Subject: Corded pool cleaning robot on tracks

Hello,

We sell pool equipment online and want our own corded, tracked pool cleaning robot for private pools up to 10 x 5 m and 3 m deep. We plan on 20,000 a year.

It should clean floor and walls within two and a half hours, draw at least 11 cubic metres of water an hour, and hold back leaves, sand and silt down to 60 microns. It must store at least 3.5 litres of debris, up to 2 kg once drained. It lives in chlorinated or salted water up to 35 °C and dries in full sun. The electrics must meet IP68 at 3 m.

It runs from our existing poolside supply: 28 V, 200 W at most. The floating cable is 18 m long and 16 mm thick, carries power and data, and ends in a moulded-on M20 x 1.5 gland. The robot should also report pH and water temperature, and show its state by lights.

Owners will lift it out full of water, by hand or by the cable. Allow for 230 N either way. Dry and without the cable it may weigh 12 kg at most.

It travels by parcel. Everything rigid must fit within 480 x 480 x 420 mm, and the boxed robot must survive a drop of 0.8 m. Most returns of such machines are for leaks, blocked pumps and worn brushes. Owners should empty the debris without tools, and change the brush surface, change the tracks or clear the pump with one screwdriver, without opening anything sealed.

The maker is an injection moulder who assembles by hand. His moulds can have side slides, but he can't mould two materials in one piece or mould screw threads.

Regards,
Product manager

**Design reasoning**

**What the pool and the parcel ask**

The floor is 50 m² and the walls are up to 90 m². Three loads govern the structure: 0.03 N/mm² of water pressure at 3 m, 230 N at the handle or the cable, and a drive that stalls on a jammed brush. In the water the robot weighs little, so its weight alone gives the tracks little grip.

**Sealed box in front, filters behind**

The motors and the board go into one dry box, 120 x 191 x 143 mm. The filters need 190 mm of height. Stacked on the box, which starts 42 mm above the floor, they would end at 375 mm. With 52 mm of lid the robot would stand 427 mm high, over the limit, and the intake would have to pass round the box. So the box stands in front, with the pump on top, and the filters stand behind it over a 30 x 190 mm floor slot.

**Two tracks, two motors**

Each track has its own 24 V gearmotor, so the robot steers by speed difference. Driving the rear wheels would put the motors where the filters stand, so the front wheels drive.

A motor gives 0.8 N m at 120 rpm. Directly on a wheel that would mean 0.74 m/s, too fast to clean. A 14-tooth pinion in a 60-tooth ring inside the wheel gives 28 rpm and 0.8 x 60/14 = 3.4 N m before losses; I rate it at 3 N m. One wheel turn moves 26 track pitches of 14.3 mm, so the speed is 0.17 m/s.

The TPU track is moulded about 1 % short and stretched over the wheels, which gives about 28 N in each run without a tensioner. At 3 N m the runs differ by 3/0.0595 = 50 N, just under the 56 N they hold together. At the 5.6 N m peak the slack run goes loose, and only the 2.8 mm teeth keep it in step. Stretched TPU relaxes, so if the teeth skip in tests, the track needs a tensioner.

Ball bearings would take in sand, so the acetal wheels turn on plain HDPE bushes.

**A brush without a motor**

A brush motor would add another sealed shaft, and leaks cause returns. Instead, gears of 26, 20 and 13 teeth drive each brush half from its front wheel at twice wheel speed, sweeping toward the intake when the robot drives forward.

The price is that a jam loads the drive. At the peak, a tooth carries 5.6 N m / 19.5 mm = 287 N. Over 13.2 mm of face at module 1.5, that is about 50 N/mm² at the root, close to acetal's limit of about 65. The idler therefore runs on an 8 mm stainless pin in a braced boss, and the controller cuts a drive that stands still for a second. How much warm, chlorinated water weakens the teeth has to be worked out.

The brush surface is a TPE mat buttoned round a PVC tube, so it changes in place.

**Moving the water**

The filters need much flow at little pressure, which suits an axial impeller better than a radial one. It is 72 mm across with a 28 mm hub. A 45 mm pitch at 2,800 rpm gives 2.1 m/s through 3,456 mm², or 26 m³/h without slip. I expect about half, 13 m³/h, still to be tested.

Water passes a 180 micron basket, then a 50 micron frame. A silicone flap keeps debris in when the pump stops. The pump must not draw through the seams of the shell, so tub, body, handle frame and lid lap over each other with 0.25 mm of play.

**Holding on to a wall**

Four stainless plates lie low and two foam floats sit high, so that the robot should right itself, which is to be tested. I estimate it 0.4 kg heavier than water when flooded. The jet pushes with only 3.6 kg/s x 0.95 m/s = 3.4 N. Suction under the skirt must supply the rest.

**Keeping water out and heat moving**

The box and its cover are PBT with 30 % glass. A moulded silicone ring, 3 mm thick, in a 2.4 mm groove is squeezed by a fifth, and outside pressure closes the joint further. Three shafts leave the box, each through a 608 bearing, a twin-lip seal and a screwed cover with an O-ring. The stainless shafts have a hard-chromed track for the lips.

The pump motor draws 3.6 A x 28 V = 101 W and delivers 0.25 N m x 293 rad/s = 73 W, so 28 W must leave as heat. An aluminium plate spreads it over about 10,600 mm² of wetted cover. Through 3.4 mm of plastic at 0.3 W/m K, that costs 30 K.

**Lifting, opening and the cable**

A finger hole 222 mm wide lies behind a ribbed handle bar. If the two front frame screws took all 230 N, they would press on the 2.8 mm body wall with 115/(4.2 x 2.8) = 10 N/mm².

The gland sits in a flange whose two screws pass through the cover into posts of the handle frame, so the thin cover doesn't carry the pull. With 10 mm of full thread in the post, each sees 115/(π x 3.5 x 10) = 1 N/mm².

The lid is held by two acetal hooks under a sprung slide. A finger frees it with 8.5 to 12 N over 4.5 mm.

**What the moulder makes**

At 20,000 a year nearly every piece is injection moulded with draft and, where needed, side slides. The shell and its covers are ASA, for the sun; the chassis is ABS. Seals and brush mats are separate pieces, since two materials can't share a mould. Screws into plastic form their own threads, and the gland gets a bought nut. Ballast and heat plate are blanked; shafts are turned and ground.

Bought in are motors, bearings, seals, sockets, light bars, the probe, cable, pins and screws.

**Leads and power**

The cable drops from the gland to a sealed elbow plug on the box. The probe plugs into the cover, in filtered water. Inside, the leads from the cover have slack loops, so they connect while the cover is lifted.

With both drives at their 1.6 A limit, the pump at 3.6 A and the lamps on, the draw is 6.9 A, or 193 W.

**Building and repairing it**

The box is closed and air-tested first, then gets impeller and duct. It goes into the chassis with floats and brush. The top is built aside, lowered on and screwed behind the tracks. Gears, wheels, tracks, caps and track covers follow, then filters and lid.

For the owner, the basket lifts out by hand. The grille prises off and the guide vanes lift out to free the impeller. The wheel caps prise off to release a track, which then slides off past its cover.

**Check against the brief**

- Size: met. 424 x 436 x 368 mm over brush, wheel caps and cable guard, within 480 x 480 x 420 mm.
- Mass: planned at 10 kg, against 12 kg at most; the pieces have yet to be added up.
- Power: met in normal running, which draws (1.8 + 3.6 + 0.1) A x 28 V = 154 W of the 200 W allowed. With both drives at their limit, a clogged pump left to draw 4.5 A would bring that to 7.8 A, or 218 W. So the controller slows the pump to hold it to 3.6 A, at the cost of some flow: (3.2 + 3.6 + 0.1) A x 28 V = 193 W. It tells a jam by the pump's tacho, and cuts a pump that stays under half its speed for a second. The 7 W left must cover the current limits' tolerance, still to be worked out.
- Cable: met. Its M20 x 1.5 gland fits the flange's 20.3 mm bore.
- Debris: met on volume: about 121 x 239 x 178 mm, less 0.3 litres at the intake, is over 4 litres, against 3.5; 2 kg in the lifted basket to be tested.
- Filtering: the mesh holds back 50 microns, but the shell's seams have 0.25 mm of play. How much water gets past the filters there is to be tested. Silt of 60 microns fits through, so the laps need a seal that isn't in the model yet.
- Cleaning time: one pass at 0.17 m/s with 278 mm of brush takes about 50 minutes. Turns and overlap to be tested.
- Flow and wall climbing: to be tested.
- IP68: to be tested on every box.
- 35 °C water: missed. The heat plate reaches at least 65 °C, and the gearmotors add 2 x (0.9 A x 28 V - 10 W) = 30 W to the box. Above 65 °C the controller rests the drives, so by these figures they would stop in the warmest water. A better way out for the heat of all three motors, 28 + 30 = 58 W, has to be worked out, without weakening the cover from which the pump motor hangs, and then tested.
- Chlorine, salt and sun: to be tested, above all on the tracks, the brush mats and the latch spring, which is 316 steel, since 304 pits in salted water.
- 230 N: to be tested along the whole path, from handle bar and cable flange to the body's screws. The flange's strips beside the bore could see about 40 N/mm² if the nut didn't stiffen them. ASA breaks at about 45, and the full robot could fall on someone, so the flange is moulded in black, UV-stabilised PBT-GF30, which bears about 120.
- Drop: to be tested. Cradles back the gearmotors, but the 0.8 kg pump motor hangs on four M3 screws alone. The shock on them, and whether this motor needs a cradle too, must be worked out.
- Temperature and lights: met, by the probe, the cable's data core and two light bars.
- pH: to be tested, since the probe dries out whenever the robot does. A wetted storage cap comes with it, for its time out of the water.
- Owner repairs: met for basket (by hand), brush mat, tracks and pump (one screwdriver), with the box left shut.

Other weak spots: debris thicker than the 18 mm under the chassis can't reach the intake; the buyer must say if that will do. The brush's centre support is also near its limit in a jam, so it must be made thicker or a sum must show that it holds.

The model that follows lacks the better way out for the motors' heat and the seal in the shell's laps, and must not be released without them.

design.py (build123d, millimetres) builds the pieces and their assembly, and ends with product, the parts list, where each made piece names the folder of its shop programs. Its other words: bodies: what moves as one, the first standing still; joins: how the copies of a body hold; joints: a tree, each at 0 in the pose drawn; after: joints that move first; holds_by: the pair that keeps a setting, or hand, or load; lifts_off: kept on by its weight, or free to be pulled out; stops: copies that meet at the end of a range; couples: gears, screws, belts and cables; rolls: how it runs on the floor; springs: their two ends; cables: drawn only; order: each copy with the way it comes from, and how far; show: about six seconds of the product at work; comes_out: pulls right out; along: threaded on before the wire is fixed; bends: pressed aside as the other moves; in_place: wound, tied or threaded where it sits; limbs: a latch, tab or flap that bends as part of its piece; carries: the load of its use; yearly: how many are made in a year; spec: the ratings, loads, sizes and flows of such a product; aside: pushed off its place meanwhile; drives: what moves each axis; tools: tool points with their payload. Part 1 of 4:

FILE: design.py
"""Corded twin-track pool cleaner. x runs from the brush to the rear, y across (the left side is -y), z up."""
import functools
import math

from build123d import *


SIDES = (-1, 1)  # left, right
DRAFT = 0.6  # degrees, on hidden walls
GAP = 0.4  # seam between two covers

# ---- Axes
AXLE_X, AXLE_Z = 142, 65
BRUSH_AT = (-174, 42)
PUMP_X = -71

# ---- Hull: height, front, rear, half width, front and rear corner radius, fall toward the rear in degrees
SKIN = [(28, -208, 203.4, 167.4, 13, 22, 0), (75, -207.2, 202.5, 166.9, 13, 22, 0), (120, -205.5, 201.5, 166.4, 14, 22, 0), (136, -204, 201.1, 166.1, 16, 22, 0),
        (150, -202, 200.6, 165, 18, 23, 0), (165, -198, 199.5, 164.3, 22, 24, 0), (190, -189, 195, 163, 31, 26, 0), (208, -183, 191.5, 162, 44, 27, 0),
        (229, -177, 187.5, 160.3, 55, 28, 0.2), (246, -165, 183, 156.5, 51, 30, 1), (258, -154, 176, 148.5, 45, 31, 1.6), (266, -136, 163, 136, 36, 28, 2)]
FRONT_BOW = 2000  # radius of the front in plan
REAR_BOW = 850  # radius of the rear in plan; shell and hinge end 5 inside the tracks
FALL_FROM = -50  # the top falls toward the rear from here
CROWN_R, CROWN_Z = 1700, 276  # of the lid's raised field
STEP_LEDGE, STEP_LEAN = 3, 45  # the step round that field rises from a flat ledge on the shoulder
FACET_X, FACET_R, FACET_FALL = 132, 240, 12  # behind a bowed crease the field falls to the step as a cone
SHELL = 2.8
LID_Z = 232  # lower edge of the lid
LID_SEAM = (-50, 270)  # x and z of a point on the seam in front of the lid, which slants at 45 degrees
WAIST = [(-230, 138), (-176, 138), (-135, 144.5), (-127, 150), (-113.5, 180)]  # seam between body and handle frame
SKIRT_Z = 100  # lower edge of the body, behind the tracks
CHEEK = [(-241, 76), (-208, 58), (-202, 45), (-194, 35), (-188.5, 35), (-185, SKIRT_Z)]
MOUTH_Z, MOUTH_HALF, MOUTH_R, MOUTH_LEAN, CHEEK_Y = 116.5, 151, 15, 3, 156.3  # its sides lean for the mould's shut-off
BODY_SCREWS = [(-92, 108), (0, 108), (92, 108)]  # x and z, behind the track covers
WELL_REAR, WELL_HALF, WELL_R, WELL_FRONT = 172, 150.6, 30, -104  # outside of the filter well at its foot
FRAME_SCREWS = [(-178, 149, WAIST[0][1]), (-42, 122, LID_Z - GAP)]  # handle ends and deck
WELL_RIB_X, WELL_RIB_Y, WELL_RIB_Z, WELL_RIB_LEAD = (6, 36, 130), 90, (203, 218, 223.5), 40  # they hold the filters' rims
COLLAR_H = 2.5  # of the collars that locate a boss
# The pump draws from a box of its own inside the shell: tub, well, handle frame and lid, which lap over each other at their seams
LAP, LAP_PLAY, LIP_DEEP, LIP_T, LIP_FRONT, CAP_FRONT = 3, 0.25, 5, 2.2, -87, -111.8

# ---- Handle frame and front cover
# Cover: crown x and z, lean of the section, half width and drop of the crease, half width and drop of the edge
COVER = [(-28, 275.6, 0, 128, 4.8, 134, 10), (-56, 276, 0.5, 128, 4.8, 134, 10), (-84, 275.4, 3, 128, 5, 135, 9.5), (-112, 273, 10, 130, 5.4, 138.5, 9.5),
         (-140, 265.5, 26, 136, 8.5, 146, 15.5), (-162, 250.5, 47, 143, 11.5, 151.5, 21.5), (-177, 228, 64, 147, 12, 155, 25), (-183.5, 211, 72, 146, 10, 156.5, 24),
         (-187, 199, 75, 142, 8, 157, 20), (-189, 192, 77, 136, 5.5, 157, 17)]
COVER_HEM = (-182, 178, 77, 122, 4.3, 157, 12)  # the bevel runs on under the lower edge
COVER_LOW = 183
# Recess for the cover, and scoop of the handle: x, half width, height at which that holds, half width of the floor, top of the round
SCOOP = [(-215, 158.5, 178, 114, 175), (-178, 157.5, 180, 110, 179), (-158, 156, 192, 106, 187), (-141, 151, 228, 102, 198), (-124, 143, 250, 100, 200),
         (-105, 137.5, 257, 100, 200), (-70, 134, 260, 100, 200), (0, 134, 260, 100, 200)]
SCOOP_Z, SCOOP_BLEND = 149, 2.5
DECK_Z, DECK_FRONT, DECK_REAR, DECK_HALF, GROMMET_D = 250, -115, -6, 136, 22  # under the cover
SCOOP_BACK = [(-141.5, 140), (-140, 210)]
HOLE_FRONT, HOLE_HALF, HOLE_R, HOLE_LOW = -187, 111, 30, 121  # finger hole behind the handle bar
LEDGE = [(-153, 144), (-141, 153)]
BAR_RIBS, BAR_RIB_PITCH, BAR_WEB_X = 7, 25, -196.8  # inside the handle bar
COVER_SCREWS = [(-66, 112), (-104, 123)]
DECK_RIB_Z, DECK_GATE_Y = 235, 70  # the melt meets again near an end of the handle bar
HOOK_Z, HOOK_HALF, HOOK_R, HOOK_RIM, HOOK_BACK = (201, 224), (28, 18.5), 6, 4.5, -158  # the pocket for the finger that frees the lid
CABLE_AT, PAD_Z, FLANGE_SIZE, FLANGE_PITCH, FLANGE_TOP = (-101, 95), 273, (54, 34), 42, 278
FLANGE_T, FLANGE_SEAT, NUT_SIZE, NUT_SUNK, CABLE_D, LEAD_D = 4.4, 3.4, (26, 6), 1, 16, 7.5  # the lock nut and the cable's sheath

# ---- Lid latch
LATCH_Y, LATCH_W, LATCH_T, LATCH_RIB, LATCH_TRAVEL, LATCH_SCREW_X = 65, 22, 3, (2.2, 9), 4.5, (-100, -48)
YOKE_X, BOLT_X, BOLT_GRIP, BUTTON, BUTTON_Z = (-127, -118), (-20.5, -15.5), 3, (30, 15), (200, 243)
SPRING_D, SPRING_WIRE, SPRING_COILS, SPRING_FREE, SPRING_X, SPRING_Z = 10, 0.9, 9, 38, (-152, -124), 228  # 8.5 N at rest, 12 N pressed
CATCH_AT, CATCH_W, CATCH_T, CATCH_HEEL, CATCH_NOSE = (-29, LATCH_Y, 259), 11, 3.5, 8, 4.5

# ---- Outlet grille: half outlines in plan, of its foot and of its top
GRILLE_FOOT = [(-128, 42), (-57, 64), (-15, 44)]
GRILLE_TOP = [(-113, 33), (-60, 46), (-29, 34)]
GRILLE_LOW, GRILLE_EDGE, GRILLE_TILT, GRILLE_Z, LOUVRE_Z = 265, 275, 2.5, 283, (274, 288)
LOUVRES, LOUVRE_PITCH, LOUVRE_T = 8, 9.3, 2
GRILLE_LEGS, GRILLE_LEG, GRILLE_TAB, GRILLE_BARB = [(-98, 45), (-35, 43.5)], (15, 2.4), 11, 0.8  # it is prised off to clear the impeller

# ---- Side panels and lid
PANEL = [(-83, LID_Z - GAP, 8), (-112, 178, 9), (-95, 163, 18)]  # front corners: x, z, radius
PANEL_KNEE, PANEL_PROUD, PANEL_SUNK, PANEL_WALL = 224, 3, 3.6, 2.5
PANEL_END = 58.5  # where it ends on the rear
PANEL_SCREWS = [(-65, 197), (70, 214), (125, 175)]
LAMP_AT, LAMP_SIZE = (88, 191), (107, 5)
LAMP_LEAD, LAMP_LEAD_D, LAMP_CORD = (2, 191), 16, 3  # hole in the well that passes the lamp's plug, and is then shut by a grommet
HINGE_AT, HINGE_Y, KNUCKLE_R, PIN_D, PIN_LONG = (188, 230), 45, 4.5, 5, 24
TOWER_HALF, TOWER_LEAN = 58, 4  # the body's smooth back between the panels, which carries the hinge
TAIL_HALF, TAIL_R, TAIL_SLOPE = 43.7, 15.3, 45  # the lid's tail covers the hinge, and lies flush in that back
TAIL_RIBS, TAIL_RIB_PITCH, TAIL_LUG, STOP_X, LID_OPEN = 6, 14, 2.6, 177, 100  # it is ribbed inside, and stops under the edge of the tower's roof
TAIL_REACH = HINGE_AT[0] - STOP_X - 1  # of those ribs from the hinge, so that they swing clear of the roof
VENT_W, VENT_Y, VENT_D, VENT_Z = 1.8, 30, 3.5, 268  # a slot and a tube that let the air out of the lid as the robot sinks
SEAL_OUT, SEAL_FOOT, SEAL_GRIP, SEAL_PRESS = 3, 231, 5.5, 0.5  # the lid's wall over the basket's rim, and the lip seal on it

# ---- Tracks and wheels
TRACK_IN, TRACK_OUT = 168, 206
BELT_R, BELT_T = 58, 3  # inside radius on the wheels, thickness
RUN_PITCHES, WHEEL_TEETH = 20, 26
BELT_SPAN = 2 * AXLE_X - 4  # between the free belt's bends: on the wheels it is stretched by 1 %, to about 28 N in each run
LUG_PHASE = 0.25  # pitches by which the lugs lead the top of the wheel
LUG_H, LUG_W = 4, (4.2, 2.8)
BELT_TOOTH_H, BELT_TOOTH_W, BELT_TOOTH_Y = 2.8, (8, 6), (170.4, 203.4)
WHEEL_Y = (167.6, 204)
RIM_R = (52.4, 55.4)
CAP_R, CAP_EDGE, CAP_FACE, CAP_DOME, CAP_FLOOR, CAP_WALL = 57, 4, (52.5, 8), 14, 6.5, 2.2
SPOKES, SPOKE_ANGLE, CAP_TURN = 3, 90, 45  # a spoke points up; it stands between two of the fingers
CAP_FINGERS, CAP_FINGER, CAP_BEAD, PRY_NOTCH = 4, (20, 1.8, 11.8), (51.7, 0.5), (10, 2.5, 3.2)  # width, thickness, length; radius, grip; at the lower edge
FLOOD_R, FLOOD_D = 36, 8  # holes that let the water into a wheel
GATE_ANGLE, GATE_POST_D = 60, 3.5  # between two of them stands the post on which the wheel is gated
TRACK_COVER_HALF, TRACK_COVER_TIP, TRACK_COVER_WALL = 54.4, 114.5, 2.8
TRACK_COVER_FACE = [(54.4, 208), (42, 213), (0, 215)]  # height from the axle, y
CLIP_AT, CLIP_SIZE, CLIP_BARB = (28, 25), (14, 3.2), 0.8
DOWEL_X, DOWEL_D = 56, 8  # pegs under the track covers

# ---- Gears, module 1.5 with 0.3 of backlash to pass sand
MODULE, BACKLASH, SHIFT, FACE = 1.5, 0.3, 0.3, 8
RING_TEETH, PINION_TEETH, HUB_TEETH, IDLER_TEETH, BRUSH_TEETH = 60, 14, 26, 20, 13
TRAIN_Y, RING_Y = (164, 177.2), 178  # the brush train's teeth, which bear a jammed brush at the drive's peak, and where the ring's begin
PINION_ANGLE = 15
JOURNAL_D, BUSH_D, BUSH_Y = 14, 18, (147, 161, 163)
SPIGOT_D, SPIGOT_Y, WHEEL_BUSH_D, WHEEL_BUSH_Y = 21.6, 176, 27, (161.2, 163.7, 198)
DISC_D, PLAY, GEAR_PLAY, PINION_FLOAT = 33, 0.3, 0.2, 0.25
IDLER_PIN, IDLER_PIN_HEAD, IDLER_BOSS_D, IDLER_HUB_Y = (8, 28), (14, 3), 16, (163.7, 177.5)

# ---- Brush
BRUSH_R, FINS, FIN_PITCH, FIN_T = 42.5, 15, 20, (2, 1.1)  # each blade is bent by 0.5 as it sweeps the floor
SEAM_ANGLE = 100  # the bare strip along the sleeve's seam lies on top
BRUSH_TUBE, SLEEVE_BORE, SLEEVE_T, ROLLER_Y = (50, 3), 49, 2.3, (5, 144)
SEAM_W, STUDS, STUD_PITCH, STUD_ROW, STUD_STAGGER, STUD_D = 1, 5, 24.5, 12, 7, 4  # the sleeve's two edges button into the tube
PLUG_D, PLUG_T, PLUG_LONG, PLUG_SEAT, HEX_AF, HEX_LONG, STUB_D, STUB_LONG = 58, 2.6, 12, (44.5, 13), 11, 12, 12, 22
SUPPORT_T, SUPPORT_SCREW, SUPPORT_FOOT, KEEL = 4, (-119, 7), (39, 26), 9

# ---- Chassis
TUB_WALL, FLOOR_Z, RIM_Z = 3.5, 18, PANEL[2][1] - GAP - SHELL
TUB_FRONT, TUB_REAR, TUB_HALF, TUB_FRONT_Z, TUB_R = -148.6, 174, 151.2, 143.5, 1.8
FRONT_RIBS, FRONT_RIB_PITCH, FRONT_RIB_Z = 7, 32, 136
THROAT_X, THROAT_SIZE, THROAT_Z, THROAT_WALL, THROAT_STEP = 80, (30, 190), 56, 2.6, 4
SKIRT_SCREW, SKIRT_T, SKIRT_SPIGOT, SKIRT_PLUGS, SKIRT_PLUG_PITCH, FILTER_Z = (34, 112), 2.6, 2.1, 5, 37.5, 34
GUIDE_X, GUIDE_Y, GUIDE_Z, GUIDE_LEAD, GUIDE_PLAY = (-4, 48, 136, 149), 112, (54, 100), 24, 0.5  # ribs that funnel the filter onto the intake
AXLE_WEBS, AXLE_WEB_LONG, PEG_Y = 8, (30, 42), 164
IDLER_WEB_T, IDLER_WEB_PITCH, IDLER_WEB_END = 2.6, 9.5, (-113, 27)  # the rear pair ends on the tub's side, near its floor
BAFFLE_X, BAFFLE_T = (-137, -86), 2.6  # where the fin between tub and body rises
DRAIN_AT, DRAIN_SIZE, DRAIN_PLUG_PITCH, RUBBER_PLUG_D = (150, 68), (36, 92), 34, 4
BALLASTS, BALLAST_X, BALLAST_SIZE, BALLAST_R, BALLAST_PITCH, BALLAST_PEG_PITCH, BALLAST_HOLE = 4, -34, (76, 132, 3), 5, 90, 50, 5
FLOAT_RIBS, FLOAT_X, FLOAT_Y, FLOAT_Z = (-66, -44), (-87, -23), (97.5, 143.5), (138, 224.5)

# ---- Motor box and pump
BOX_X, BOX_HALF, BOX_Z, BOX_WALL, BOX_R = (-134, -14), 95.5, (42, 112, 185), 3.4, 5
BOX_FEET, FOOT_Z, DESICCANT_X = [(-108, 78), (-28, 78)], 30, -102
GASKET_D, GROOVE = 3, (3.8, 2.4)
LUG, BOX_SCREW_OUT, BOX_SCREW_X, BOX_SCREW_Y, BOX_DOWEL_X, BOX_DOWEL_D = (8, 7.4), 6.2, (-68, -22), (-84, -28, 28, 84), -45, 3.8
DRIVE_Y, PUMP_Z = 91, BOX_Z[2] - BOX_WALL  # the walls that carry the motors
PORT_Z, PORT_D, PORT_BORE, O_RING = 13, 45, 37.2, (36, 2)  # the three shaft exits, measured from the inside of the wall
EAR_R, EAR_ANGLES = 25.5, (0, 100, 260)
MOTOR_PILOT, PILOT_HOLE, MOTOR_PCD, MOTOR_SHAFT, MOTOR_HOLE = 22, 22.1, 28, 19, 3.4
HEAT_PLATE, HEAT_PLATE_R = (102, 120, 2), 6  # under the pump motor's face
GEARMOTOR, PUMP_MOTOR = (36, 78), (42, 100)
SHAFT_D, LAND_D, TRACK_D, END_D = 8, 8.006, 7.94, 7.5  # the bearing's land is ground to k5; the bearing clears the seal's track, and the lips clear the end
SHAFT_FLAT, SHOULDER_D, END_THREAD = 3, 11, 10
SOCKET_D, SOCKET_Z, SOCKET_END, SET_SCREW_Z = 16, (4, 23), 20, 15.5
BEARING_Z, SEAL_Z, TRACK_Z, SHAFT_Z = 24, 33, (31.5, 40.8), (42, 54)
BEARING_SEAT, SEAL_SEAT = 22.02, 18.94
IMPELLER_D, IMPELLER_HUB, IMPELLER_H, BLADES, BLADE_PITCH = 72, 28, 19, 4, 45
DUCT_D, DUCT_WALL, DUCT_Z, DUCT_LEG_R, DUCT_LEGS = 75, 2.6, (214, 247, 262), 51, (60, 180, 300)
GUARD_R, GUARD_FINS, GUARD_STEP, GUARD_T, GUARD_Z = (42.5, 48.5), 11, 9.5, 2, 188.5  # between each two legs; the slots are 5 wide
VANES, VANE_Z, VANE_TOP, VANE_KEY = 7, 268, LOUVRE_Z[0] - GAP, (8, 3)
SUPPLY_AT, PROBE_AT, LAMP_SOCKET, SOCKET_H, PLUG_H = (-30.5, 73), (-30.5, -73), (-55, 79), 11, 26  # within a finger's reach from the filter well
ELBOW_TURN, ELBOW_Z, ELBOW_LONG = 215, 20, 18
SOCKETS = {"supply": (20, 50), "left motor": (-22, -24), "right motor": (-22, 24), "pump": (20, 14), "probe": (-22, -54), "left lamp": (22, -54), "right lamp": (-22, 54)}
BOARD_AT, BOARD_SIZE, BOARD_HOLES = (-53, 0, 56), (62, 150, 1.6), (52, 138)

# ---- Filters
FILTER_X, FILTER_SIZE, FILTER_R, FILTER_TOP, FILTER_TAPER, FILTER_WALL, FILTER_RIM = 83, (150, 268), 20, 222, 2, 2.4, 5
BASKET_IN, BASKET_Z, MESH_T, BASKET_RIB_Z = 9, 44, 0.3, 54
COLLAR, COLLAR_Z, SLEEVE, SLEEVE_Z, LEAD_IN = (3, 5), 62, (5.6, 8), 70, 1.5  # inside and outside of each, measured from the intake's bore
EAR_SIZE, EAR_WINDOW = (64, 25), (48, 16)
FLAP_SIZE, FLAP_EDGE, FLAP_R, FLAP_SCREW_PITCH, HANDLE_H = (54, 204, 1.2), 6, 4, 80, 30
FLAP_RIBS, FLAP_RIB_PITCH, FLAP_RIB = 12, 16, (2.5, 5)
FLAP_HOLE, FLAP_BAR, FLAP_SQUEEZED = 5.6, (9, 196, 2), 1

# Thread-forming screws: diameter -> pilot, clearance hole, boss
SCREW = {2.9: (2.3, 3.2, 6.2), 3.5: (2.7, 3.9, 7.4), 4.2: (3.3, 4.6, 8.6), 4.8: (3.8, 5.2, 9.8)}
LATCH_POST_Z = DECK_Z + LATCH_T + PLAY
CUT = Mode.SUBTRACT


# ======== Drawing aids
def slope(degrees):
    return math.tan(math.radians(degrees))


def polar(r, degrees, about=(0, 0)):
    return about[0] + r * math.cos(math.radians(degrees)), about[1] + r * math.sin(math.radians(degrees))


def bearing_to(a, b):
    return math.degrees(math.atan2(b[1] - a[1], b[0] - a[0]))


def both(points):
    """Each place (x, y, ...) and its mirror image across the robot's middle."""
    return [(p[0], s * p[1], *p[2:]) for p in points for s in SIDES]


def side(s, x, y, z, turn=0):
    """A place on side s whose z points outward; turn counts from the rear over the top."""
    return Plane((x, s * y, z), x_dir=(1, 0, 0), z_dir=(0, s, 0)).location * Rot(0, 0, -s * turn)


class Peg(BasePartObject):
    """A round boss or hole along z, from z0, where it is d across, to z1, toward which it widens by draft."""

    def __init__(self, d, z0, z1, draft=0, mode=Mode.ADD):
        super().__init__(peg(d, z0, z1, draft), mode=mode)


class Rib(BasePartObject):
    """A rib, block or pocket along z, from z0, where it is a by b with corners r, to z1, toward which it widens by draft."""

    def __init__(self, a, b, z0, z1, draft=0, r=0, mode=Mode.ADD):
        super().__init__(block(a, b, z0, z1, draft, r), mode=mode)


def outline(points, grow=0):
    """A face through corners (u, v) or (u, v, radius), grown all round."""
    face = Face(Wire.make_polygon([p[:2] for p in points]))
    face = face if face.normal_at().Z > 0 else Face(Wire.make_polygon([p[:2] for p in points[::-1]]))
    for u, v, *r in points:
        if r and r[0]:
            face = face.fillet_2d(r[0], [face.vertices().sort_by_distance((u, v, 0))[0]])
    return Face(face.outer_wire().offset_2d(grow, kind=Kind.INTERSECTION)) if grow else face


def oblong(a, b, r=0):
    return outline([(i * a / 2, j * b / 2, r) for i, j in ((1, 1), (-1, 1), (-1, -1), (1, -1))])


def drawn(face, z0, z1, draft=0):
    """The face at z0, drawn to z1, toward which it widens by draft."""
    face, high = face if face.normal_at().Z > 0 else -face, abs(z1 - z0)
    if not draft:
        return Pos(0, 0, min(z0, z1)) * Solid.extrude(face, (0, 0, high))
    if draft > 0:
        return drawn(Face(face.outer_wire().offset_2d(high * slope(draft), kind=Kind.INTERSECTION)), z1, z0, -draft)
    solid = Solid.extrude_taper(face, (0, 0, high), -draft)
    return Pos(0, 0, z0) * (solid if z1 > z0 else solid.mirror(Plane.XY))


def peg(d, z0, z1, draft=0):
    base, high = Plane((0, 0, z0), z_dir=(0, 0, z1 - z0)), abs(z1 - z0)
    return Solid.make_cone(d / 2, d / 2 + high * slope(draft), high, base) if draft else Solid.make_cylinder(d / 2, high, base)


def pilot(d, mouth, end):
    """The drafted hole in which a screw of diameter d forms its thread."""
    return peg(SCREW[d][0] + 0.1, mouth, end, -0.5)


def block(a, b, z0, z1, draft=0, r=0):
    return drawn(oblong(a, b, r), z0, z1, draft)


def across(face, y0=-260, y1=260):
    """A side view (x, z), drawn across the robot."""
    return Solid.extrude(Pos(0, y0, 0) * (Plane.XZ * face), (0, y1 - y0, 0))


def along(face, x0, x1):
    """A front view (y, z), drawn along the robot."""
    return Solid.extrude(Pos(x0, 0, 0) * (Plane.YZ * face), (x1 - x0, 0, 0))


def turned(points):
    """A half section (r, z), revolved about z."""
    return Solid.revolve(Plane.XZ * outline(points), 360, Axis.Z)


def ruled(*faces):
    return Solid.make_loft([face.outer_wire() for face in faces], ruled=True)


def eased(rows, count, by=4):
    """Rows on curves through the given ones that never overshoot them, evenly spaced by their first columns."""
    steps = [math.dist(a[:by], b[:by]) for a, b in zip(rows, rows[1:])]
    rates = [[(v - u) / h for u, v in zip(a, b)] for a, b, h in zip(rows, rows[1:], steps)]
    slopes = [rates[0], *([2 * p * q / (p + q) if p * q > 0 else 0 for p, q in zip(a, b)] for a, b in zip(rates, rates[1:])), rates[-1]]
    out = []
    for i in range(count):
        s, k = i * sum(steps) / (count - 1), 0
        while k < len(steps) - 1 and s > steps[k]:
            s, k = s - steps[k], k + 1
        t, h = s / steps[k], steps[k]
        out.append([(1 + 2 * t) * (1 - t) ** 2 * a + t * (1 - t) ** 2 * h * p + t * t * (3 - 2 * t) * b + t * t * (t - 1) * h * q
                    for a, b, p, q in zip(rows[k], rows[k + 1], slopes[k], slopes[k + 1])])
    return out


# ======== The skin
def level(z, front, rear, half, r_front, r_rear, fall=0):
    """One level of the hull: straight sides, bowed ends and round corners."""
    edges, ends = [], []
    for x, way, bow, r in ((front, -1, FRONT_BOW, r_front), (rear, 1, REAR_BOW, r_rear)):
        turn = math.asin((half - r) / (bow - r))
        cx = x - way * (bow - (bow - r) * math.cos(turn))
        on = lambda a, s: (cx + way * r * math.cos(a), s * (half - r + r * math.sin(a)))
        edges.append(Edge.make_three_point_arc(on(turn, -1), (x, 0), on(turn, 1)))
        edges += [Edge.make_three_point_arc(on(turn, s), on(turn / 2 + math.pi / 4, s), on(math.pi / 2, s)) for s in (1, -1)]
        ends.append(cx)
    edges += [Edge.make_line((ends[0], s * half), (ends[1], s * half)) for s in (1, -1)]
    return Pos(FALL_FROM, 0, z) * Rot(0, fall, 0) * Pos(-FALL_FROM, 0, 0) * Wire([edges[k] for k in (0, 1, 6, 4, 3, 5, 7, 2)])


def skin_rows(inset):
    """The hull's levels, moved in square to its surface."""
    rows, out = eased(SKIN, 24), []
    for k, (z, front, rear, half, r_front, r_rear, fall) in enumerate(rows):
        a, b = rows[max(k - 1, 0)], rows[min(k + 1, len(rows) - 1)]
        dz = b[0] - a[0]
        down = inset * (a[3] - b[3]) / math.hypot(dz, a[3] - b[3])
        step = lambda run: (inset * math.hypot(dz, run) - down * abs(run)) / dz
        flank = step(a[3] - b[3])
        out.append((z - down, front + step(b[1] - a[1]), rear - step(a[2] - b[2]), half - flank, r_front - flank, r_rear - flank, fall))
    return out


def skin_at(z):
    """Front, rear, half width and corner radii of the hull at height z."""
    return min(eased(SKIN, 600), key=lambda row: abs(row[0] - z))[1:6]


@functools.cache
def skin(inset=0):
    """The hull as one solid, up to the top of its shoulder."""
    return Solid.make_loft([level(*row) for row in skin_rows(inset)])


@functools.cache
def lid_skin(inset=0):
    """The hull with the lid's raised field on top: a ledge, a steep step, a crown, and a facet at the rear."""
    z, front, rear, half, r_front, r_rear, fall = SKIN[-1]
    runs = [(rise, STEP_LEDGE + rise * slope(STEP_LEAN) + inset / math.cos(math.radians(STEP_LEAN))) for rise in (-1 - inset, 12)]
    step = Solid.make_loft([level(z + rise, front + run, rear - run, half - run, r_front - run, r_rear - run, fall) for rise, run in runs], ruled=True)
    drop = CROWN_R - math.sqrt(CROWN_R**2 - half**2)
    corners = [(half, -drop), (half, -40), (-half, -40), (-half, -drop)]
    arch = Face(Wire([Edge.make_three_point_arc(corners[-1], (0, 0), corners[0]), *map(Edge.make_line, corners, corners[1:])]))
    ridge = lambda x: CROWN_Z - inset - (x - FALL_FROM) * slope(fall)
    crown = ruled(*(Pos(x, 0, ridge(x)) * (Plane.YZ * arch) for x in (front - 9, rear + 9)))
    cone = turned([(0, -50), (FACET_R + 70, -50), (FACET_R + 70, -70 * slope(FACET_FALL)), (0, FACET_R * slope(FACET_FALL))])
    facet = Pos(FACET_X - FACET_R, 0, ridge(FACET_X)) * Rot(0, 0, 180) * cone
    return skin(inset).fuse(step & crown & facet)


def cover_section(x, z, lean, crease, crease_drop, edge, edge_drop, inset):
    """Across the front cover: a crowned field between two bevels, which run on past the edge."""
    bevel, field = (edge_drop - crease_drop) / (edge - crease), 2 * crease_drop / crease
    shift = inset * (math.hypot(1, bevel) - math.hypot(1, field)) / (bevel - field)
    knee = (crease - shift, -crease_drop - inset * math.hypot(1, field) + shift * field)
    tip = (edge + 5 + inset / 4, knee[1] - bevel * (edge + 5 + inset / 4 - knee[0]))
    corners = [knee, tip, (tip[0], -48 - inset / 2), (-tip[0], -48 - inset / 2), (-tip[0], tip[1]), (-knee[0], knee[1])]
    wire = Wire([Edge.make_three_point_arc(corners[-1], (0, -inset), knee), *(Edge.make_line(a, b) for a, b in zip(corners, corners[1:]))])
    return Pos(x, 0, z) * Rot(0, -lean, 0) * Plane.YZ.location * wire


@functools.cache
def cover_skin(inset=0):
    field = Solid.make_loft([cover_section(*row, inset) for row in eased(COVER, 26, 3)])
    return field.fuse(Solid.make_loft([cover_section(*row, inset) for row in (COVER[-1], COVER_HEM)], ruled=True))


def behind_seam(shift=0, low=LID_Z):
    """All that lies above low and behind the slanted seam, which is moved back by shift."""
    x = lambda z: LID_SEAM[0] + shift + LID_SEAM[1] - z
    return across(outline([(x(low), low), (280, low), (280, 330), (x(330), 330)]))


def panel_outline(grow=0, top=LID_Z - GAP):
    """Side view of the dark panel; with a greater top, its front edge runs on upward."""
    (x0, z0, r0), (x1, z1, _), (_, z2, _) = PANEL
    return outline([(x0 + (top - z0) * (x0 - x1) / (z0 - z1), top, r0), *PANEL[1:], (270, z2), (270, top)], grow)


def well_plan(z, inset=0, r=WELL_R):
    return outline([(-260, WELL_HALF), (-260, -WELL_HALF), (WELL_REAR, -WELL_HALF, r), (WELL_REAR, WELL_HALF, r)], well_half(z, inset) - WELL_HALF)


def well(inset=0):
    """The walls round the filter, behind the side panels."""
    foot = PANEL[2][1] - 10
    return drawn(well_plan(foot, inset), foot, 280, -DRAFT)


def well_half(z, inset=0):
    return WELL_HALF - inset - (z - PANEL[2][1] + 10) * slope(DRAFT)


def panel_recess(grow=0):
    return across(panel_outline(GAP + grow, 260)) - well(grow)


def above_waist(lap=0):
    """What the body leaves to the handle frame and the lid; with a lap, what lies over the tongue on the well's edge."""
    top = LID_Z - GAP + lap
    return across(outline([*WAIST, (WELL_FRONT - 1.2 * lap, WAIST[-1][1]), (WELL_FRONT + 29 - 0.6 * lap, top), (280, top), (280, 330), (WAIST[0][0], 330)]))


def below_waist():
    """What the handle frame leaves to the body and the side panels."""
    seam = [*WAIST[:2], *((x - GAP, z + GAP) for x, z in WAIST[2:])]
    return across(outline([*seam, (280, seam[-1][1]), (280, 0), (WAIST[0][0], 0)])).fuse(across(panel_outline(GAP)))


def below_skirt():
    return across(outline([*CHEEK, (280, SKIRT_Z), (280, 0), (CHEEK[0][0], 0)]))


def mouth():
    """The opening over the brush."""
    foot = MOUTH_HALF + MOUTH_Z * slope(MOUTH_LEAN)
    return along(outline([(foot, 0), (MOUTH_HALF, MOUTH_Z, MOUTH_R), (-MOUTH_HALF, MOUTH_Z, MOUTH_R), (-foot, 0)]), -260, -180)


def scoop_section(x, half, at, floor, top, grow):
    wide = lambda z: half + GAP + grow + (z - at) * slope(1)
    low = SCOOP_Z - grow
    rounds = [Edge.make_bezier((s * floor, low), (s * (floor + 0.6 * (wide(top) - floor)), low), (s * (wide(top) - 0.3), low + 0.4 * (top - low)), (s * wide(top), top))
              for s in SIDES]
    corners = [(wide(top), top), (wide(300), 300), (-wide(300), 300), (-wide(top), top)]
    return Pos(x, 0, 0) * Plane.YZ.location * Wire([Edge.make_line((-floor, low), (floor, low)), rounds[1], *map(Edge.make_line, corners, corners[1:]), rounds[0]])


def over_deck(grow=0):
    """All that lies over the deck and in front of its sloping wall."""
    return across(outline([(-240, SCOOP_BACK[0][1]), *SCOOP_BACK, (DECK_FRONT, DECK_Z), (20, DECK_Z), (20, 290), (-240, 290)], grow))


@functools.cache
def scoop(grow=0):
    """The hollow of the handle, which runs on as the recess under the front cover."""
    trough = Solid.make_loft([scoop_section(*row, grow) for row in eased(SCOOP, 20, 2)])
    return trough & over_deck(grow)


def finger_hole(grow=0, low=HOLE_LOW):
    """The hole behind the handle bar, with a sloping ledge at its back."""
    (x0, z0), (x1, z1) = LEDGE
    plan = outline([(HOLE_FRONT + 2, -HOLE_HALF + 5, HOLE_R), (x1, -HOLE_HALF), (x1, HOLE_HALF), (HOLE_FRONT + 2, HOLE_HALF - 5, HOLE_R), (HOLE_FRONT, 0, 1500)], grow)
    return drawn(plan, z1 + 7, low, -1) & across(outline([(-230, 100), (x0 - 1, 100), (x0, z0), (x1 - 1, z1 - 1), (x1 - 1, 170), (-230, 170)], grow))


def behind_hole():
    """All that lies behind the finger hole's wall, whose ends lean for the mould's shut-off."""
    x, z = LEDGE[0][0] - 0.1, LEDGE[0][1] - 1
    return across(outline([(x, z), (0, z), (0, 100), (x - (z - 100) * slope(5), 100)]))


def cover_plan():
    """The front cover as seen from above; its edges lean out like the walls of its recess."""
    def section(x, half, at):
        return Pos(x, 0, 0) * (Plane.YZ * outline([(s * (half + (z - at) * slope(1)), z) for s, z in ((-1, COVER_LOW), (1, COVER_LOW), (1, 290), (-1, 290))]))
    return Solid.make_loft([section(*row[:3]).outer_wire() for row in eased(SCOOP, 20, 2)])


def grille_outline(half, r, grow=0):
    return outline([*((x, -y, r) for x, y in half), *((x, y, r) for x, y in half[::-1])], grow)


def grille_room():
    return drawn(grille_outline(GRILLE_FOOT, 6, GAP), DECK_Z + 8, 300)


def hook_outline(grow=0):
    return outline([(s * HOOK_HALF[k], HOOK_Z[k], HOOK_R) for s, k in ((-1, 0), (1, 0), (1, 1), (-1, 1))], grow)


def hook_cup(grow, back):
    """The pocket's shape, which narrows toward its back."""
    return Plane.YZ.location * drawn(hook_outline(grow), -200, back, -1)


def cable_pad(inset=0):
    """The level seat of the cable flange on the cover."""
    a, b = (size + 1 - 1.4 * inset for size in FLANGE_SIZE)
    return Pos(CABLE_AT) * ruled(Pos(0, 0, PAD_Z - 14) * oblong(a + 9, b + 9, b / 2 + 4), Pos(0, 0, PAD_Z - inset) * oblong(a, b, b / 2 - 0.5))


def add_bosses(places, d, foot, top, deep):
    """Bosses for screws of diameter d that enter at height foot and bite deep toward top."""
    way = math.copysign(1, top - foot)
    with Locations(*places):
        Peg(SCREW[d][2], foot, top, DRAFT)
        add(pilot(d, foot, foot + way * deep), mode=CUT)
        Peg(d, foot, foot + way * 0.5, -45, mode=CUT)


def add_holes(places, d, z0, z1):
    """Clearance holes for screws of diameter d."""
    with Locations(*places):
        Peg(SCREW[d][1], z0, z1, mode=CUT)


def add_collars(places, d):
    """Each stands at z = 0 of its place, and leads in and locates a boss for a screw of diameter d."""
    with Locations(*places):
        add(turned([(SCREW[d][2] / 2 + u, z) for u, z in ((0.15, -0.5), (2, -0.5), (1.9, COLLAR_H), (1, COLLAR_H), (0.2, COLLAR_H - 1))]))


def height_of(solid, x, y):
    """Where the top of a solid lies over (x, y)."""
    return max(point.Z for point, _ in solid.find_intersection_points(Axis((x, y, 0), (0, 0, 1))))


# ======== Body, handle frame, covers and lid
def hinge_places():
    return [side(s, HINGE_AT[0], HINGE_Y, HINGE_AT[1]) for s in SIDES]


def round_hinge(r, y0=-260, y1=260):
    """A cylinder about the hinge's axis."""
    return side(1, HINGE_AT[0], 0, HINGE_AT[1]) * peg(2 * r, y0, y1)


def tower_face(z, inset=0):
    """Where the back of the tower, and of the lid's tail, lies at height z."""
    return HINGE_AT[0] + (KNUCKLE_R - inset) / math.cos(math.radians(TOWER_LEAN)) + (HINGE_AT[1] - z) * slope(TOWER_LEAN)


def tower():
    """It rises from the ledge to the hinge, and rounds over the pins."""
    foot, roof = RIM_Z + 1, LID_Z - GAP
    knee, end = polar(KNUCKLE_R, TOWER_LEAN, HINGE_AT), (HINGE_AT[0] - math.sqrt(KNUCKLE_R**2 - (roof - HINGE_AT[1])**2), roof)
    rest = [end, (WELL_REAR - 1.6, roof), (WELL_REAR - 1.6, foot), (tower_face(foot), foot), knee]
    section = Face(Wire([Edge.make_three_point_arc(knee, polar(KNUCKLE_R, 90, HINGE_AT), end), *map(Edge.make_line, rest, rest[1:])]))
    return across(section) & Pos(HINGE_AT[0], 0, 0) * block(80, 2 * TOWER_HALF, foot, LID_Z + 10, -DRAFT)


def tower_hollows():
    """They open downward, behind the tub: one under each pin, and one into which the lid's tail swings."""
    foot, top, front = RIM_Z, LID_Z - GAP - SHELL, tub_lip_plan().bounding_box().max.X
    section = across(outline([(front, foot), (tower_face(foot, SHELL), foot), (tower_face(top, SHELL), top), (front + (top - foot) * slope(0.5), top, 0.6)]))
    inner, outer = TAIL_HALF + PLAY + 0.2, TOWER_HALF - (top - foot) * slope(DRAFT) - SHELL
    bay = lambda y0, y1: section & Pos(HINGE_AT[0], (y0 + y1) / 2, 0) * block(80, abs(y1 - y0), top, foot, DRAFT)
    return [bay(-inner, inner), *(bay(s * (inner + SHELL), s * outer) - round_hinge(KNUCKLE_R) for s in SIDES)]


def tail_window():
    """The opening in the tower's roof and back that the lid's tail fills."""
    return round_hinge(TAIL_R + GAP) & Pos(STOP_X + 20, 0, 0) * block(40, 2 * (TAIL_HALF + PLAY), HINGE_AT[1] - TAIL_R - 1, LID_Z + 10, DRAFT)


def tub_lip_plan(grow=0):
    return well_plan(RIM_Z, SHELL - LIP_T - grow, 5)


def tub_lip():
    """The well runs on downward as a lip, which lies in a rebate of the tub's rim; its edge is bevelled to lead it in."""
    foot = RIM_Z - LIP_DEEP
    outside = ruled(*(Pos(0, 0, z) * tub_lip_plan(-less) for z, less in ((foot, 0.8), (foot + 2, 0.04), (RIM_Z, 0))))
    return (outside - drawn(tub_lip_plan(-LIP_T), RIM_Z, foot, 1)) & Pos(LIP_FRONT + 200, 0, 0) * block(400, 400, RIM_Z, foot, -3)


def well_mouth():
    """The room over the sloping tops of the well's ribs."""
    z, top = WELL_RIB_Z[2], LID_Z + 1
    return drawn(basket_rim(FILTER_RIM + GUIDE_PLAY), z, top, WELL_RIB_LEAD)


def well_ribs():
    """They hold the filters' rims on all sides, so that a load can't tip them against the lid."""
    (foot, knee, z), top, r = WELL_RIB_Z, LID_Z - GAP, FILTER_RIM + GUIDE_PLAY
    way = ruled(*(Pos(0, 0, height) * basket_rim(r + more) for height, more in ((foot - 1, knee - foot), (knee, 0.06), (z, 0)))).fuse(well_mouth())
    ribs = [Pos(x, s * (WELL_HALF - 12)) * block(2.2, 22, top, foot, -DRAFT) for x in WELL_RIB_X for s in SIDES]
    ribs += [Pos(WELL_REAR - 6, s * WELL_RIB_Y) * block(10, 2.2, top, foot, -DRAFT) for s in SIDES]
    return [(rib & well(SHELL / 2)) - way for rib in ribs]


def make_body():
    top = LID_Z - GAP
    with BuildPart() as body:
        add(skin() - panel_recess())
        add(skin(SHELL) - panel_recess(SHELL), mode=CUT)
        # The well's edge ends in a tongue, round which the walls of lid and handle frame lap, and its foot in a lip
        add(above_waist(LAP), mode=CUT)
        add(above_waist() - well(SHELL / 2), mode=CUT)
        add(drawn(well_plan(top - SHELL, SHELL), top - SHELL, top + LAP, 1), mode=CUT)
        # The hinge's tower
        add(tower())
        add([*tower_hollows(), tail_window()], mode=CUT)
        add(tub_lip())
        # Shelves for the handle frame's screws, which run out into the side walls, and the cheeks' inner walls
        (x0, y0, z0), (x1, y1, z1) = FRAME_SCREWS
        for s in SIDES:
            plan = [(x0 - 35, y0 - 16, 0), (x0 + 7, y0 - 16, 5), (x0 + 12, y0 + 10, 12), (TUB_FRONT + 0.5, y0 + 14.5, 0), (TUB_FRONT + 0.5, y0 + 22, 0), (x0 - 35, y0 + 22, 0)]
            shelf = drawn(outline([(x, s * y, r) for x, y, r in plan]), z0 - SHELL, z0)
            cheek = Pos(-202, s * CHEEK_Y, 0) * ruled(Pos(0, 0, 30) * oblong(24, 1.6), Pos(0, 0, z0 - 1) * oblong(26, 3.6))
            add(shelf.fuse(cheek) & skin(SHELL / 2))
            with Locations((x1, s * (y1 + 9.5))):
                Rib(20, 34, z1 - SHELL, z1)
            add(along(outline([(s * (y1 + 8), z1 - 1), (s * (WELL_HALF - 2), z1 - 1), (s * (WELL_HALF - 2), z1 - 6)]), x1 - 1, x1 + 1))
        add_collars(both(FRAME_SCREWS), 4.2)
        add_holes(both(FRAME_SCREWS), 4.2, -4, 1)
        add(well_ribs())
        add([mouth(), below_skirt()], mode=CUT)
        with Locations(*hinge_places()):
            Peg(PIN_D - 0.08, -3, 16, mode=CUT)
            Peg(PIN_D - 0.08, PIN_LONG / 2 - 0.3, PIN_LONG / 2 + 0.7, 45, mode=CUT)
        add_holes([side(s, x, 160, z) for x, z in BODY_SCREWS for s in SIDES], 4.2, 0, 10)
        add_holes([side(s, x, 145, z) for x, z in PANEL_SCREWS for s in SIDES], 3.5, 0, 8)
        with Locations(*(side(s, LAMP_LEAD[0], 145, LAMP_LEAD[1]) for s in SIDES)):
            Peg(LAMP_LEAD_D, 0, 8, mode=CUT)
    return body.part


def deck_tongue():
    """The deck's end, which reaches under the lid."""
    return Pos((DECK_REAR - 50) / 2, 0, 0) * block(DECK_REAR + 50, 2 * DECK_HALF, DECK_Z - SHELL, DECK_Z)


def deck_holes():
    """For the duct, the cable, the cover's screws and the grille's legs."""
    rounds = [((PUMP_X, 0), DUCT_D + 2 * DUCT_WALL + 1.5), (CABLE_AT, GROMMET_D), *((at, SCREW[3.5][1]) for at in both(COVER_SCREWS))]
    windows = [Pos(x, s * (y - GRILLE_BARB / 2 - 0.1)) * block(GRILLE_TAB + 0.4, GRILLE_LEG[1] + GRILLE_BARB + 0.2, DECK_Z - SHELL - 0.5, DECK_Z + 1)
               for x, y in GRILLE_LEGS for s in SIDES]
    return [Pos(at) * peg(d, DECK_Z - 5, DECK_Z + 1) for at, d in rounds] + windows


def latch_screws():
    return both([(x, LATCH_Y) for x in LATCH_SCREW_X])


def flange_screws():
    return [(CABLE_AT[0] + way * FLANGE_PITCH / 2, CABLE_AT[1]) for way in SIDES]


def deck_sumps(grow=0):
    """Closed hollows for the lid's two hooks and for the end of the latch's spring."""
    hooks = [Pos(at) * block(12 + 2 * grow, CATCH_W + 2 + 2 * grow, DECK_Z - CATCH_NOSE - 1 - grow, DECK_Z, 1) for at in both([(BOLT_X[0] - 0.5, LATCH_Y)])]
    spring = Pos(SPRING_X[1] - 10, 0) * block(20 + 2 * grow, SPRING_D + 1 + 2 * grow, SPRING_Z - SPRING_D / 2 - 0.2 - grow, DECK_Z - 8, DRAFT)
    return [*hooks, spring]


def deck_ribs():
    """Under the deck: a funnel for the duct, and ribs that lead the latch's pull to the frame's screws and to the sloping wall."""
    (x, y, _), r, top = FRAME_SCREWS[1], DUCT_D / 2 + DUCT_WALL + 0.75, DECK_Z - 1
    funnel = Pos(PUMP_X, 0) * turned([(r, top), (r + 0.1, DECK_Z - 6), (r + 2, DECK_RIB_Z), (r + 3.6, DECK_RIB_Z), (r + 3.8, DECK_Z - 9), (r + 3.9, top)])
    ribs = [Pos(x - 3, s * (y - 2) / 2) * block(1.8, y - 2, DECK_RIB_Z, top, DRAFT) - Pos(PUMP_X, 0) * peg(2 * r + 5.6, DECK_RIB_Z, top) for s in SIDES]
    ribs += [Pos((DECK_FRONT - 15 + BOLT_X[0] - 8) / 2, s * LATCH_Y) * block(BOLT_X[0] + 7 - DECK_FRONT, 1.8, DECK_RIB_Z, top, DRAFT) for s in SIDES]
    return [funnel, *ribs]


def bar_web():
    """A web along the handle bar, bowed like the brow that hides it."""
    def section(z, half, thick):
        front, back = ([(BAR_WEB_X + way * thick / 2 + y * y / (2 * FRONT_BOW), y, z) for y in (-half, 0, half)] for way in SIDES)
        return Face(Wire([Edge.make_three_point_arc(*front), Edge.make_line(front[2], back[2]), Edge.make_three_point_arc(*back[::-1]), Edge.make_line(back[0], front[0])]))
    return ruled(section(HOLE_LOW + 0.5, HOLE_HALF - 4, 2.2), section(SCOOP_Z - 1, HOLE_HALF + 14, 2.8))


def deck_wall_plan(grow=0):
    """The middle of the lid's wall over the deck."""
    return outline([(-90, 1 - DECK_HALF), (DECK_REAR - 2.4, 1 - DECK_HALF, 3), (DECK_REAR - 2.4, DECK_HALF - 1, 3), (-90, DECK_HALF - 1)], grow)


def frame_laps():
    """Walls that shut the pump's side: a bulkhead that laps behind the tub's front wall, one on each side that laps over the well's tongue, and a lip for the lid."""
    foot, inset = WAIST[-1][1] + GAP, SHELL / 2 - LAP_PLAY
    lap = tub_half(TUB_FRONT_Z) - TUB_WALL - TUB_R
    steps = [(170, LID_Z), (170, TUB_FRONT_Z + LAP_PLAY), (lap, TUB_FRONT_Z + LAP_PLAY), (lap - 0.4, TUB_FRONT_Z - LAP - 1)]
    front = along(outline([*steps, *((-y, z) for y, z in steps[::-1])]), -160, -130) & Pos(TUB_FRONT + TUB_WALL + 1.1, 0, 0) * block(1.3, 400, TUB_FRONT_Z - LAP - 1, LID_Z, 0.5)
    sides = Pos(CAP_FRONT + 60, 0, 0) * block(120, 400, foot, 280, 0.5) & Pos(0, 0, GAP) * above_waist()
    bays = [Pos(CAP_FRONT + 1.3 + 70, s * (well_half(foot, inset) + 1.3 + 40), 0) * block(140, 80, foot, 280, -0.5) for s in SIDES]
    sides = sides.cut(well(inset), behind_seam(-GAP, LID_Z - 5), *bays)
    lip = drawn(deck_wall_plan(-0.7 - LAP_PLAY), DECK_Z, DECK_Z + LAP, -5) - drawn(deck_wall_plan(-2.35), DECK_Z, DECK_Z + LAP, 1)
    return [(front & skin(SHELL / 2)) - scoop(SHELL / 2), *(solid & skin(SHELL / 2) for solid in sides.solids()), lip & behind_seam(1)]

def make_handle_frame():
    with BuildPart() as frame:
        add(skin() - scoop() - finger_hole() - behind_seam(-GAP, LID_Z - 5))
        for x in (skin_at(SCOOP_Z)[0], HOLE_FRONT):
            fillet(frame.edges().sort_by_distance((x, 0, SCOOP_Z))[0], SCOOP_BLEND)
        add(skin(SHELL) - scoop(SHELL) - finger_hole(SHELL), mode=CUT)
        add(below_waist(), mode=CUT)
        add(deck_tongue())
        # The back of the handle bar runs down past the seam
        add((finger_hole(SHELL - 0.1) - finger_hole(low=HOLE_LOW - 1) - behind_hole()) & block(500, 260, HOLE_LOW, LEDGE[0][1] - 1))
        # A web and ribs that stiffen it, and the laps
        seam = WAIST[0][1] + 0.5
        web = across(outline([(HOLE_FRONT + 3, HOLE_LOW + 1), (HOLE_FRONT + 3, SCOOP_Z - 1), (HOLE_FRONT - 25, SCOOP_Z - 1), (HOLE_FRONT - 25, seam), (BAR_WEB_X + 0.7, seam),
                              (BAR_WEB_X + 0.9, HOLE_LOW + 1)]), -HOLE_HALF, HOLE_HALF)
        web = (web & skin(SHELL / 2)) - finger_hole(1)
        add(bar_web())
        add([web & Pos(HOLE_FRONT, (k - BAR_RIBS // 2) * BAR_RIB_PITCH, 0) * block(60, 1.3, HOLE_LOW, SCOOP_Z, 0.5) for k in range(BAR_RIBS)])
        add(frame_laps())
        (x0, y0, z0), (x1, y1, z1) = FRAME_SCREWS
        # The bar's bosses stand close to the body's side walls, each braced along the pull
        for at in both([(x0, y0)]):
            brace = block(44, 1.6, z0 + COLLAR_H + 0.5, z0 + 40, DRAFT)
            add((Pos(at) * peg(SCREW[4.2][2], z0, z0 + 40, DRAFT).fuse(brace) & skin(SHELL / 2)) - scoop(SHELL / 2))
            add(Pos(at) * pilot(4.2, z0, z0 + 18), mode=CUT)
        # The deck: ribs and sumps, the posts on which the latch slides, and collars for the cover's bosses
        add([solid - over_deck(SHELL / 2) for solid in deck_ribs() + deck_sumps(2.4)])
        add(deck_sumps(), mode=CUT)
        add_bosses(both([(x1, y1)]), 4.2, z1, DECK_Z - 1, DECK_Z - z1 - 2.2)
        with Locations(*latch_screws()):
            Peg(SCREW[3.5][2], DECK_Z - 1, LATCH_POST_Z, -DRAFT)
            Peg(SCREW[3.5][2], DECK_Z - 1, LATCH_POST_Z - 14.6, -DRAFT)
            add(pilot(3.5, LATCH_POST_Z, LATCH_POST_Z - 12.8), mode=CUT)
        add_collars([Pos(*at, DECK_Z) for at in both(COVER_SCREWS)], 3.5)
        # The cable's anchor: two posts for the flange's screws, tied by a ring
        r, top = FLANGE_PITCH / 2 - 3.4, PAD_Z - SHELL
        ring = Pos(CABLE_AT) * turned([(r - 2.2, DECK_RIB_Z), (r + 0.2, DECK_RIB_Z), (r - 0.1, top - 8), (r - 1.9, top - 8)])
        add([solid & over_deck(SHELL / 2) for solid in (ring, *(Pos(at) * peg(SCREW[3.5][2] + 0.4, top, DECK_RIB_Z - 3, DRAFT) for at in flange_screws()))])
        add([Pos(at) * pilot(3.5, top, floor) for at, floor in zip(flange_screws(), (DECK_Z - 8, DECK_Z))], mode=CUT)
        add(deck_holes(), mode=CUT)
    return frame.part


def make_latch_slide():
    """A button behind the pocket's window pushes two arms, whose sloping bolts lie over the lid's hooks."""
    (thick, high), (front, back), (low, neck) = LATCH_RIB, YOKE_X, BUTTON_Z
    top, face, inner = DECK_Z + LATCH_T, HOOK_BACK + 2.3, LATCH_Y - (LATCH_W - thick) / 2
    clear = lambda z: SCOOP_BACK[1][0] - LATCH_TRAVEL - 1.2 + (z - SCOOP_BACK[1][1]) * (DECK_FRONT - SCOOP_BACK[1][0]) / (DECK_Z - SCOOP_BACK[1][1])
    nose = across(outline([(face - 1, low), (clear(low), low), (clear(DECK_Z), DECK_Z), (back + 2, DECK_Z), (back + 2, DECK_Z + high), (front - 7, DECK_Z + high),
                           (face + top - neck, top), (face - 1, neck - 1)]))
    bolt = outline([(BOLT_X[0], DECK_Z), (BOLT_X[1], DECK_Z), (BOLT_X[1] - 0.1, DECK_Z + high), (BOLT_X[1] - 1.4, DECK_Z + high), (BOLT_X[0], DECK_Z + 0.6)])
    window = (CATCH_AT[0] - CATCH_HEEL - 1, sum(BOLT_X) / 2)
    with BuildPart() as slide:
        with Locations((sum(YOKE_X) / 2, 0)):
            Rib(back - front, 2 * LATCH_Y + LATCH_W, DECK_Z, top)
        for s in SIDES:
            with Locations(((front + BOLT_X[1]) / 2, s * LATCH_Y)):
                Rib(BOLT_X[1] - front, LATCH_W, DECK_Z, top)
            with Locations(*(((back - 2 + BOLT_X[1]) / 2, s * LATCH_Y + way * (LATCH_W - thick) / 2) for way in SIDES)):
                Rib(BOLT_X[1] - back + 2, thick, top, DECK_Z + high, -DRAFT)
            # The hook's window; the bolt's ramp runs down through it to the bolt's edge
            with Locations((sum(window) / 2, s * LATCH_Y)):
                Rib(window[1] - window[0], CATCH_W + 2, DECK_Z, top, mode=CUT)
            add(across(bolt, s * LATCH_Y - LATCH_W / 2 + 1, s * LATCH_Y + LATCH_W / 2 - 1))
            # A slanting web from the button to the arm; its lower edge is cut square
            a, b = (face + 1.6, s * (BUTTON[0] / 2 - 2)), (back, s * inner)
            place = Pos((a[0] + b[0]) / 2, (a[1] + b[1]) / 2) * Rot(0, 0, bearing_to(a, b))
            edge = lambda z: (clear(z) - (a[0] + b[0]) / 2) * math.dist(a, b) / (b[0] - a[0]) - 1.5 * abs(slope(bearing_to(a, b)))
            under = across(outline([(edge(low), low), (edge(DECK_Z), DECK_Z), (60, DECK_Z), (60, low)]))
            add([nose & place * (block(math.dist(a, b) + 0.6, 2.8, top, end, -0.55) - under) for end in (low, DECK_Z + high)])
        with Locations(*((x - LATCH_TRAVEL / 2, y) for x, y in latch_screws())):
            Rib(SCREW[3.5][2] + LATCH_TRAVEL, SCREW[3.5][2] + PLAY, DECK_Z, top, r=SCREW[3.5][2] / 2 - 0.4, mode=CUT)
        add(nose & Pos(face + 1.5, 0) * block(3.1, BUTTON[0] + 6, top, low, -0.55))
        # The spring's seat and its guide
        with Locations(Plane.YZ.location * Pos(0, SPRING_Z)):
            Peg(SPRING_D + 0.6, face + 1.5, SPRING_X[0])
            with PolarLocations(0, 2, angular_range=180):
                Rib(SPRING_D - 2 * SPRING_WIRE - 0.4, 2.2, SPRING_X[0], SPRING_X[1] - LATCH_TRAVEL - 1.5, -0.8)
    return slide.part


def make_latch_spring():
    return make_ring(SPRING_D - 2 * SPRING_WIRE, SPRING_D, 0, SPRING_X[1] - SPRING_X[0])


def make_front_cover():
    with BuildPart() as cover:
        add(cover_skin().fuse(cable_pad()))
        add(cover_skin(SHELL).fuse(cable_pad(SHELL)), mode=CUT)
        add(cover_plan(), mode=Mode.INTERSECT)
        seat = Pos(CABLE_AT) * block(FLANGE_SIZE[0] + 0.6, FLANGE_SIZE[1] + 0.6, PAD_Z, PAD_Z + 3, r=FLANGE_SIZE[1] / 2 - 0.3)
        add([behind_seam(-GAP), grille_room(), hook_cup(2.2, HOOK_BACK), seat], mode=CUT)
        for x, y in both(COVER_SCREWS):
            top = height_of(cover_skin(SHELL / 2), x, y)
            add_bosses([(x, y)], 3.5, DECK_Z, top, top - DECK_Z - 1.2)
        with Locations(CABLE_AT):
            Peg(NUT_SIZE[0] + 4.6, PAD_Z, PAD_Z - 9, 1, mode=CUT)
        add_holes(flange_screws(), 3.5, PAD_Z - 6, PAD_Z + 1)
    return cover.part


def make_hook_pocket():
    with BuildPart() as pocket:
        add((cover_skin(-2) - cover_skin()) & hook_cup(HOOK_RIM + 0.6, HOOK_BACK))
        add(hook_cup(2.1, HOOK_BACK + 2) & cover_skin(-1))
        add(hook_cup(0.3, HOOK_BACK), mode=CUT)
        with Locations(Plane.YZ.location * Pos(0, sum(HOOK_Z) / 2)):
            Rib(*BUTTON, HOOK_BACK, HOOK_BACK + 2, r=5, mode=CUT)  # window over the latch's button
    return pocket.part


def grille_skin(inset=0):
    foot = grille_outline(GRILLE_FOOT, 6, -inset)
    edge = Pos(PUMP_X, 0, GRILLE_EDGE - inset * 0.7) * Rot(0, -GRILLE_TILT, 0) * Pos(-PUMP_X, 0, 0) * grille_outline(GRILLE_FOOT, 6, -inset - 0.3)
    rounded = grille_outline(GRILLE_TOP, 11, 5.5 - inset / 2)
    return ruled(Pos(0, 0, GRILLE_LOW - inset) * foot, edge, Pos(0, 0, GRILLE_Z - inset) * rounded)


def grille_opening(grow=0, top=GRILLE_Z + 8):
    return drawn(grille_outline(GRILLE_TOP, 11, 1 + grow), LOUVRE_Z[0], top, 1.5)


def make_grille():
    low, high = LOUVRE_Z
    with BuildPart() as grille:
        add(grille_skin())
        add(grille_skin(2.4), mode=CUT)
        add(drawn(grille_outline(GRILLE_TOP, 11, 3), low, GRILLE_Z - 1.2, 1))
        add(grille_opening(), mode=CUT)
        # Louvres, which arch over the rim
        plan = grille_outline(GRILLE_TOP, 11, 2)
        for k in range(LOUVRES):
            y = (k - (LOUVRES - 1) / 2) * LOUVRE_PITCH
            span = (plan & Pos(0, y) * oblong(400, LOUVRE_T)).bounding_box()
            x0, x1 = span.min.X, span.max.X
            arch = outline([(x0, low), (x1, low), (x1, GRILLE_Z - 0.5), (x1 - 9, high, 14), (x0 + 11, high, 18), (x0, GRILLE_Z - 0.5)])
            add(across(arch) & Pos(PUMP_X, y, 0) * block(140, LOUVRE_T + 0.3, low, high + 1, -1) & grille_opening(1.4))
        # Legs that stand on the deck; their barbs snap under it, and let go at 45 degrees
        half, under = GRILLE_LEG[1] / 2, DECK_Z - SHELL
        barb = [(-half, DECK_Z), (0.1 - half, under - 5), (half - 0.8, under - 5), (half + GRILLE_BARB, under - GRILLE_BARB - 0.6), (half + GRILLE_BARB, under - GRILLE_BARB),
                (half, under), (half, DECK_Z)]
        for x, y in both(GRILLE_LEGS):
            place = Pos(x, y) * Rot(0, 0, 180 * (y < 0))
            add(place * (along(outline(barb), -10, 10) & block(GRILLE_TAB, 10, DECK_Z, under - 5, -1)))
            leg = place * Pos(0, GRILLE_BARB / 2) * block(GRILLE_LEG[0], GRILLE_LEG[1] + GRILLE_BARB, DECK_Z, GRILLE_Z, DRAFT)
            add(leg - (place * block(30, 12, GRILLE_EDGE - 4, 300) - grille_skin(1.2)))
    return grille.part


def make_cable_flange():
    """Its screws lie sunk, and go through the cover into the frame; a hexagon holds the gland's nut."""
    a, b = FLANGE_SIZE
    high = FLANGE_TOP - PAD_Z
    with BuildPart() as flange:
        Rib(a, b, 0, FLANGE_T - 1.4, -2, b / 2 - 0.5)
        Rib(a - 0.2, b - 0.2, FLANGE_T - 1.4, FLANGE_T, -30, b / 2 - 0.6)
        Peg(b - 3, FLANGE_T, high, -45)
        add(drawn(hexagon(NUT_SIZE[0] + PLAY), 0, NUT_SUNK), mode=CUT)
        Peg(20.3, NUT_SUNK, high, 1, mode=CUT)  # for an M20 gland
        with Locations(*((x - CABLE_AT[0], 0) for x, _ in flange_screws())):
            Peg(SCREW[3.5][1], 0, high, mode=CUT)
            Peg(7.2, FLANGE_SEAT, high, 5, mode=CUT)
    return flange.part


def basket_rim(grow=0):
    return Pos(FILTER_X, 0) * oblong(FILTER_SIZE[0] + 2 * grow, FILTER_SIZE[1] + 2 * grow, FILTER_R + grow)


def vent_bore():
    return Plane.YZ.location * Pos(0, VENT_Z) * peg(VENT_D, FILTER_X - FILTER_SIZE[0] / 2, DECK_REAR - 6, DRAFT)
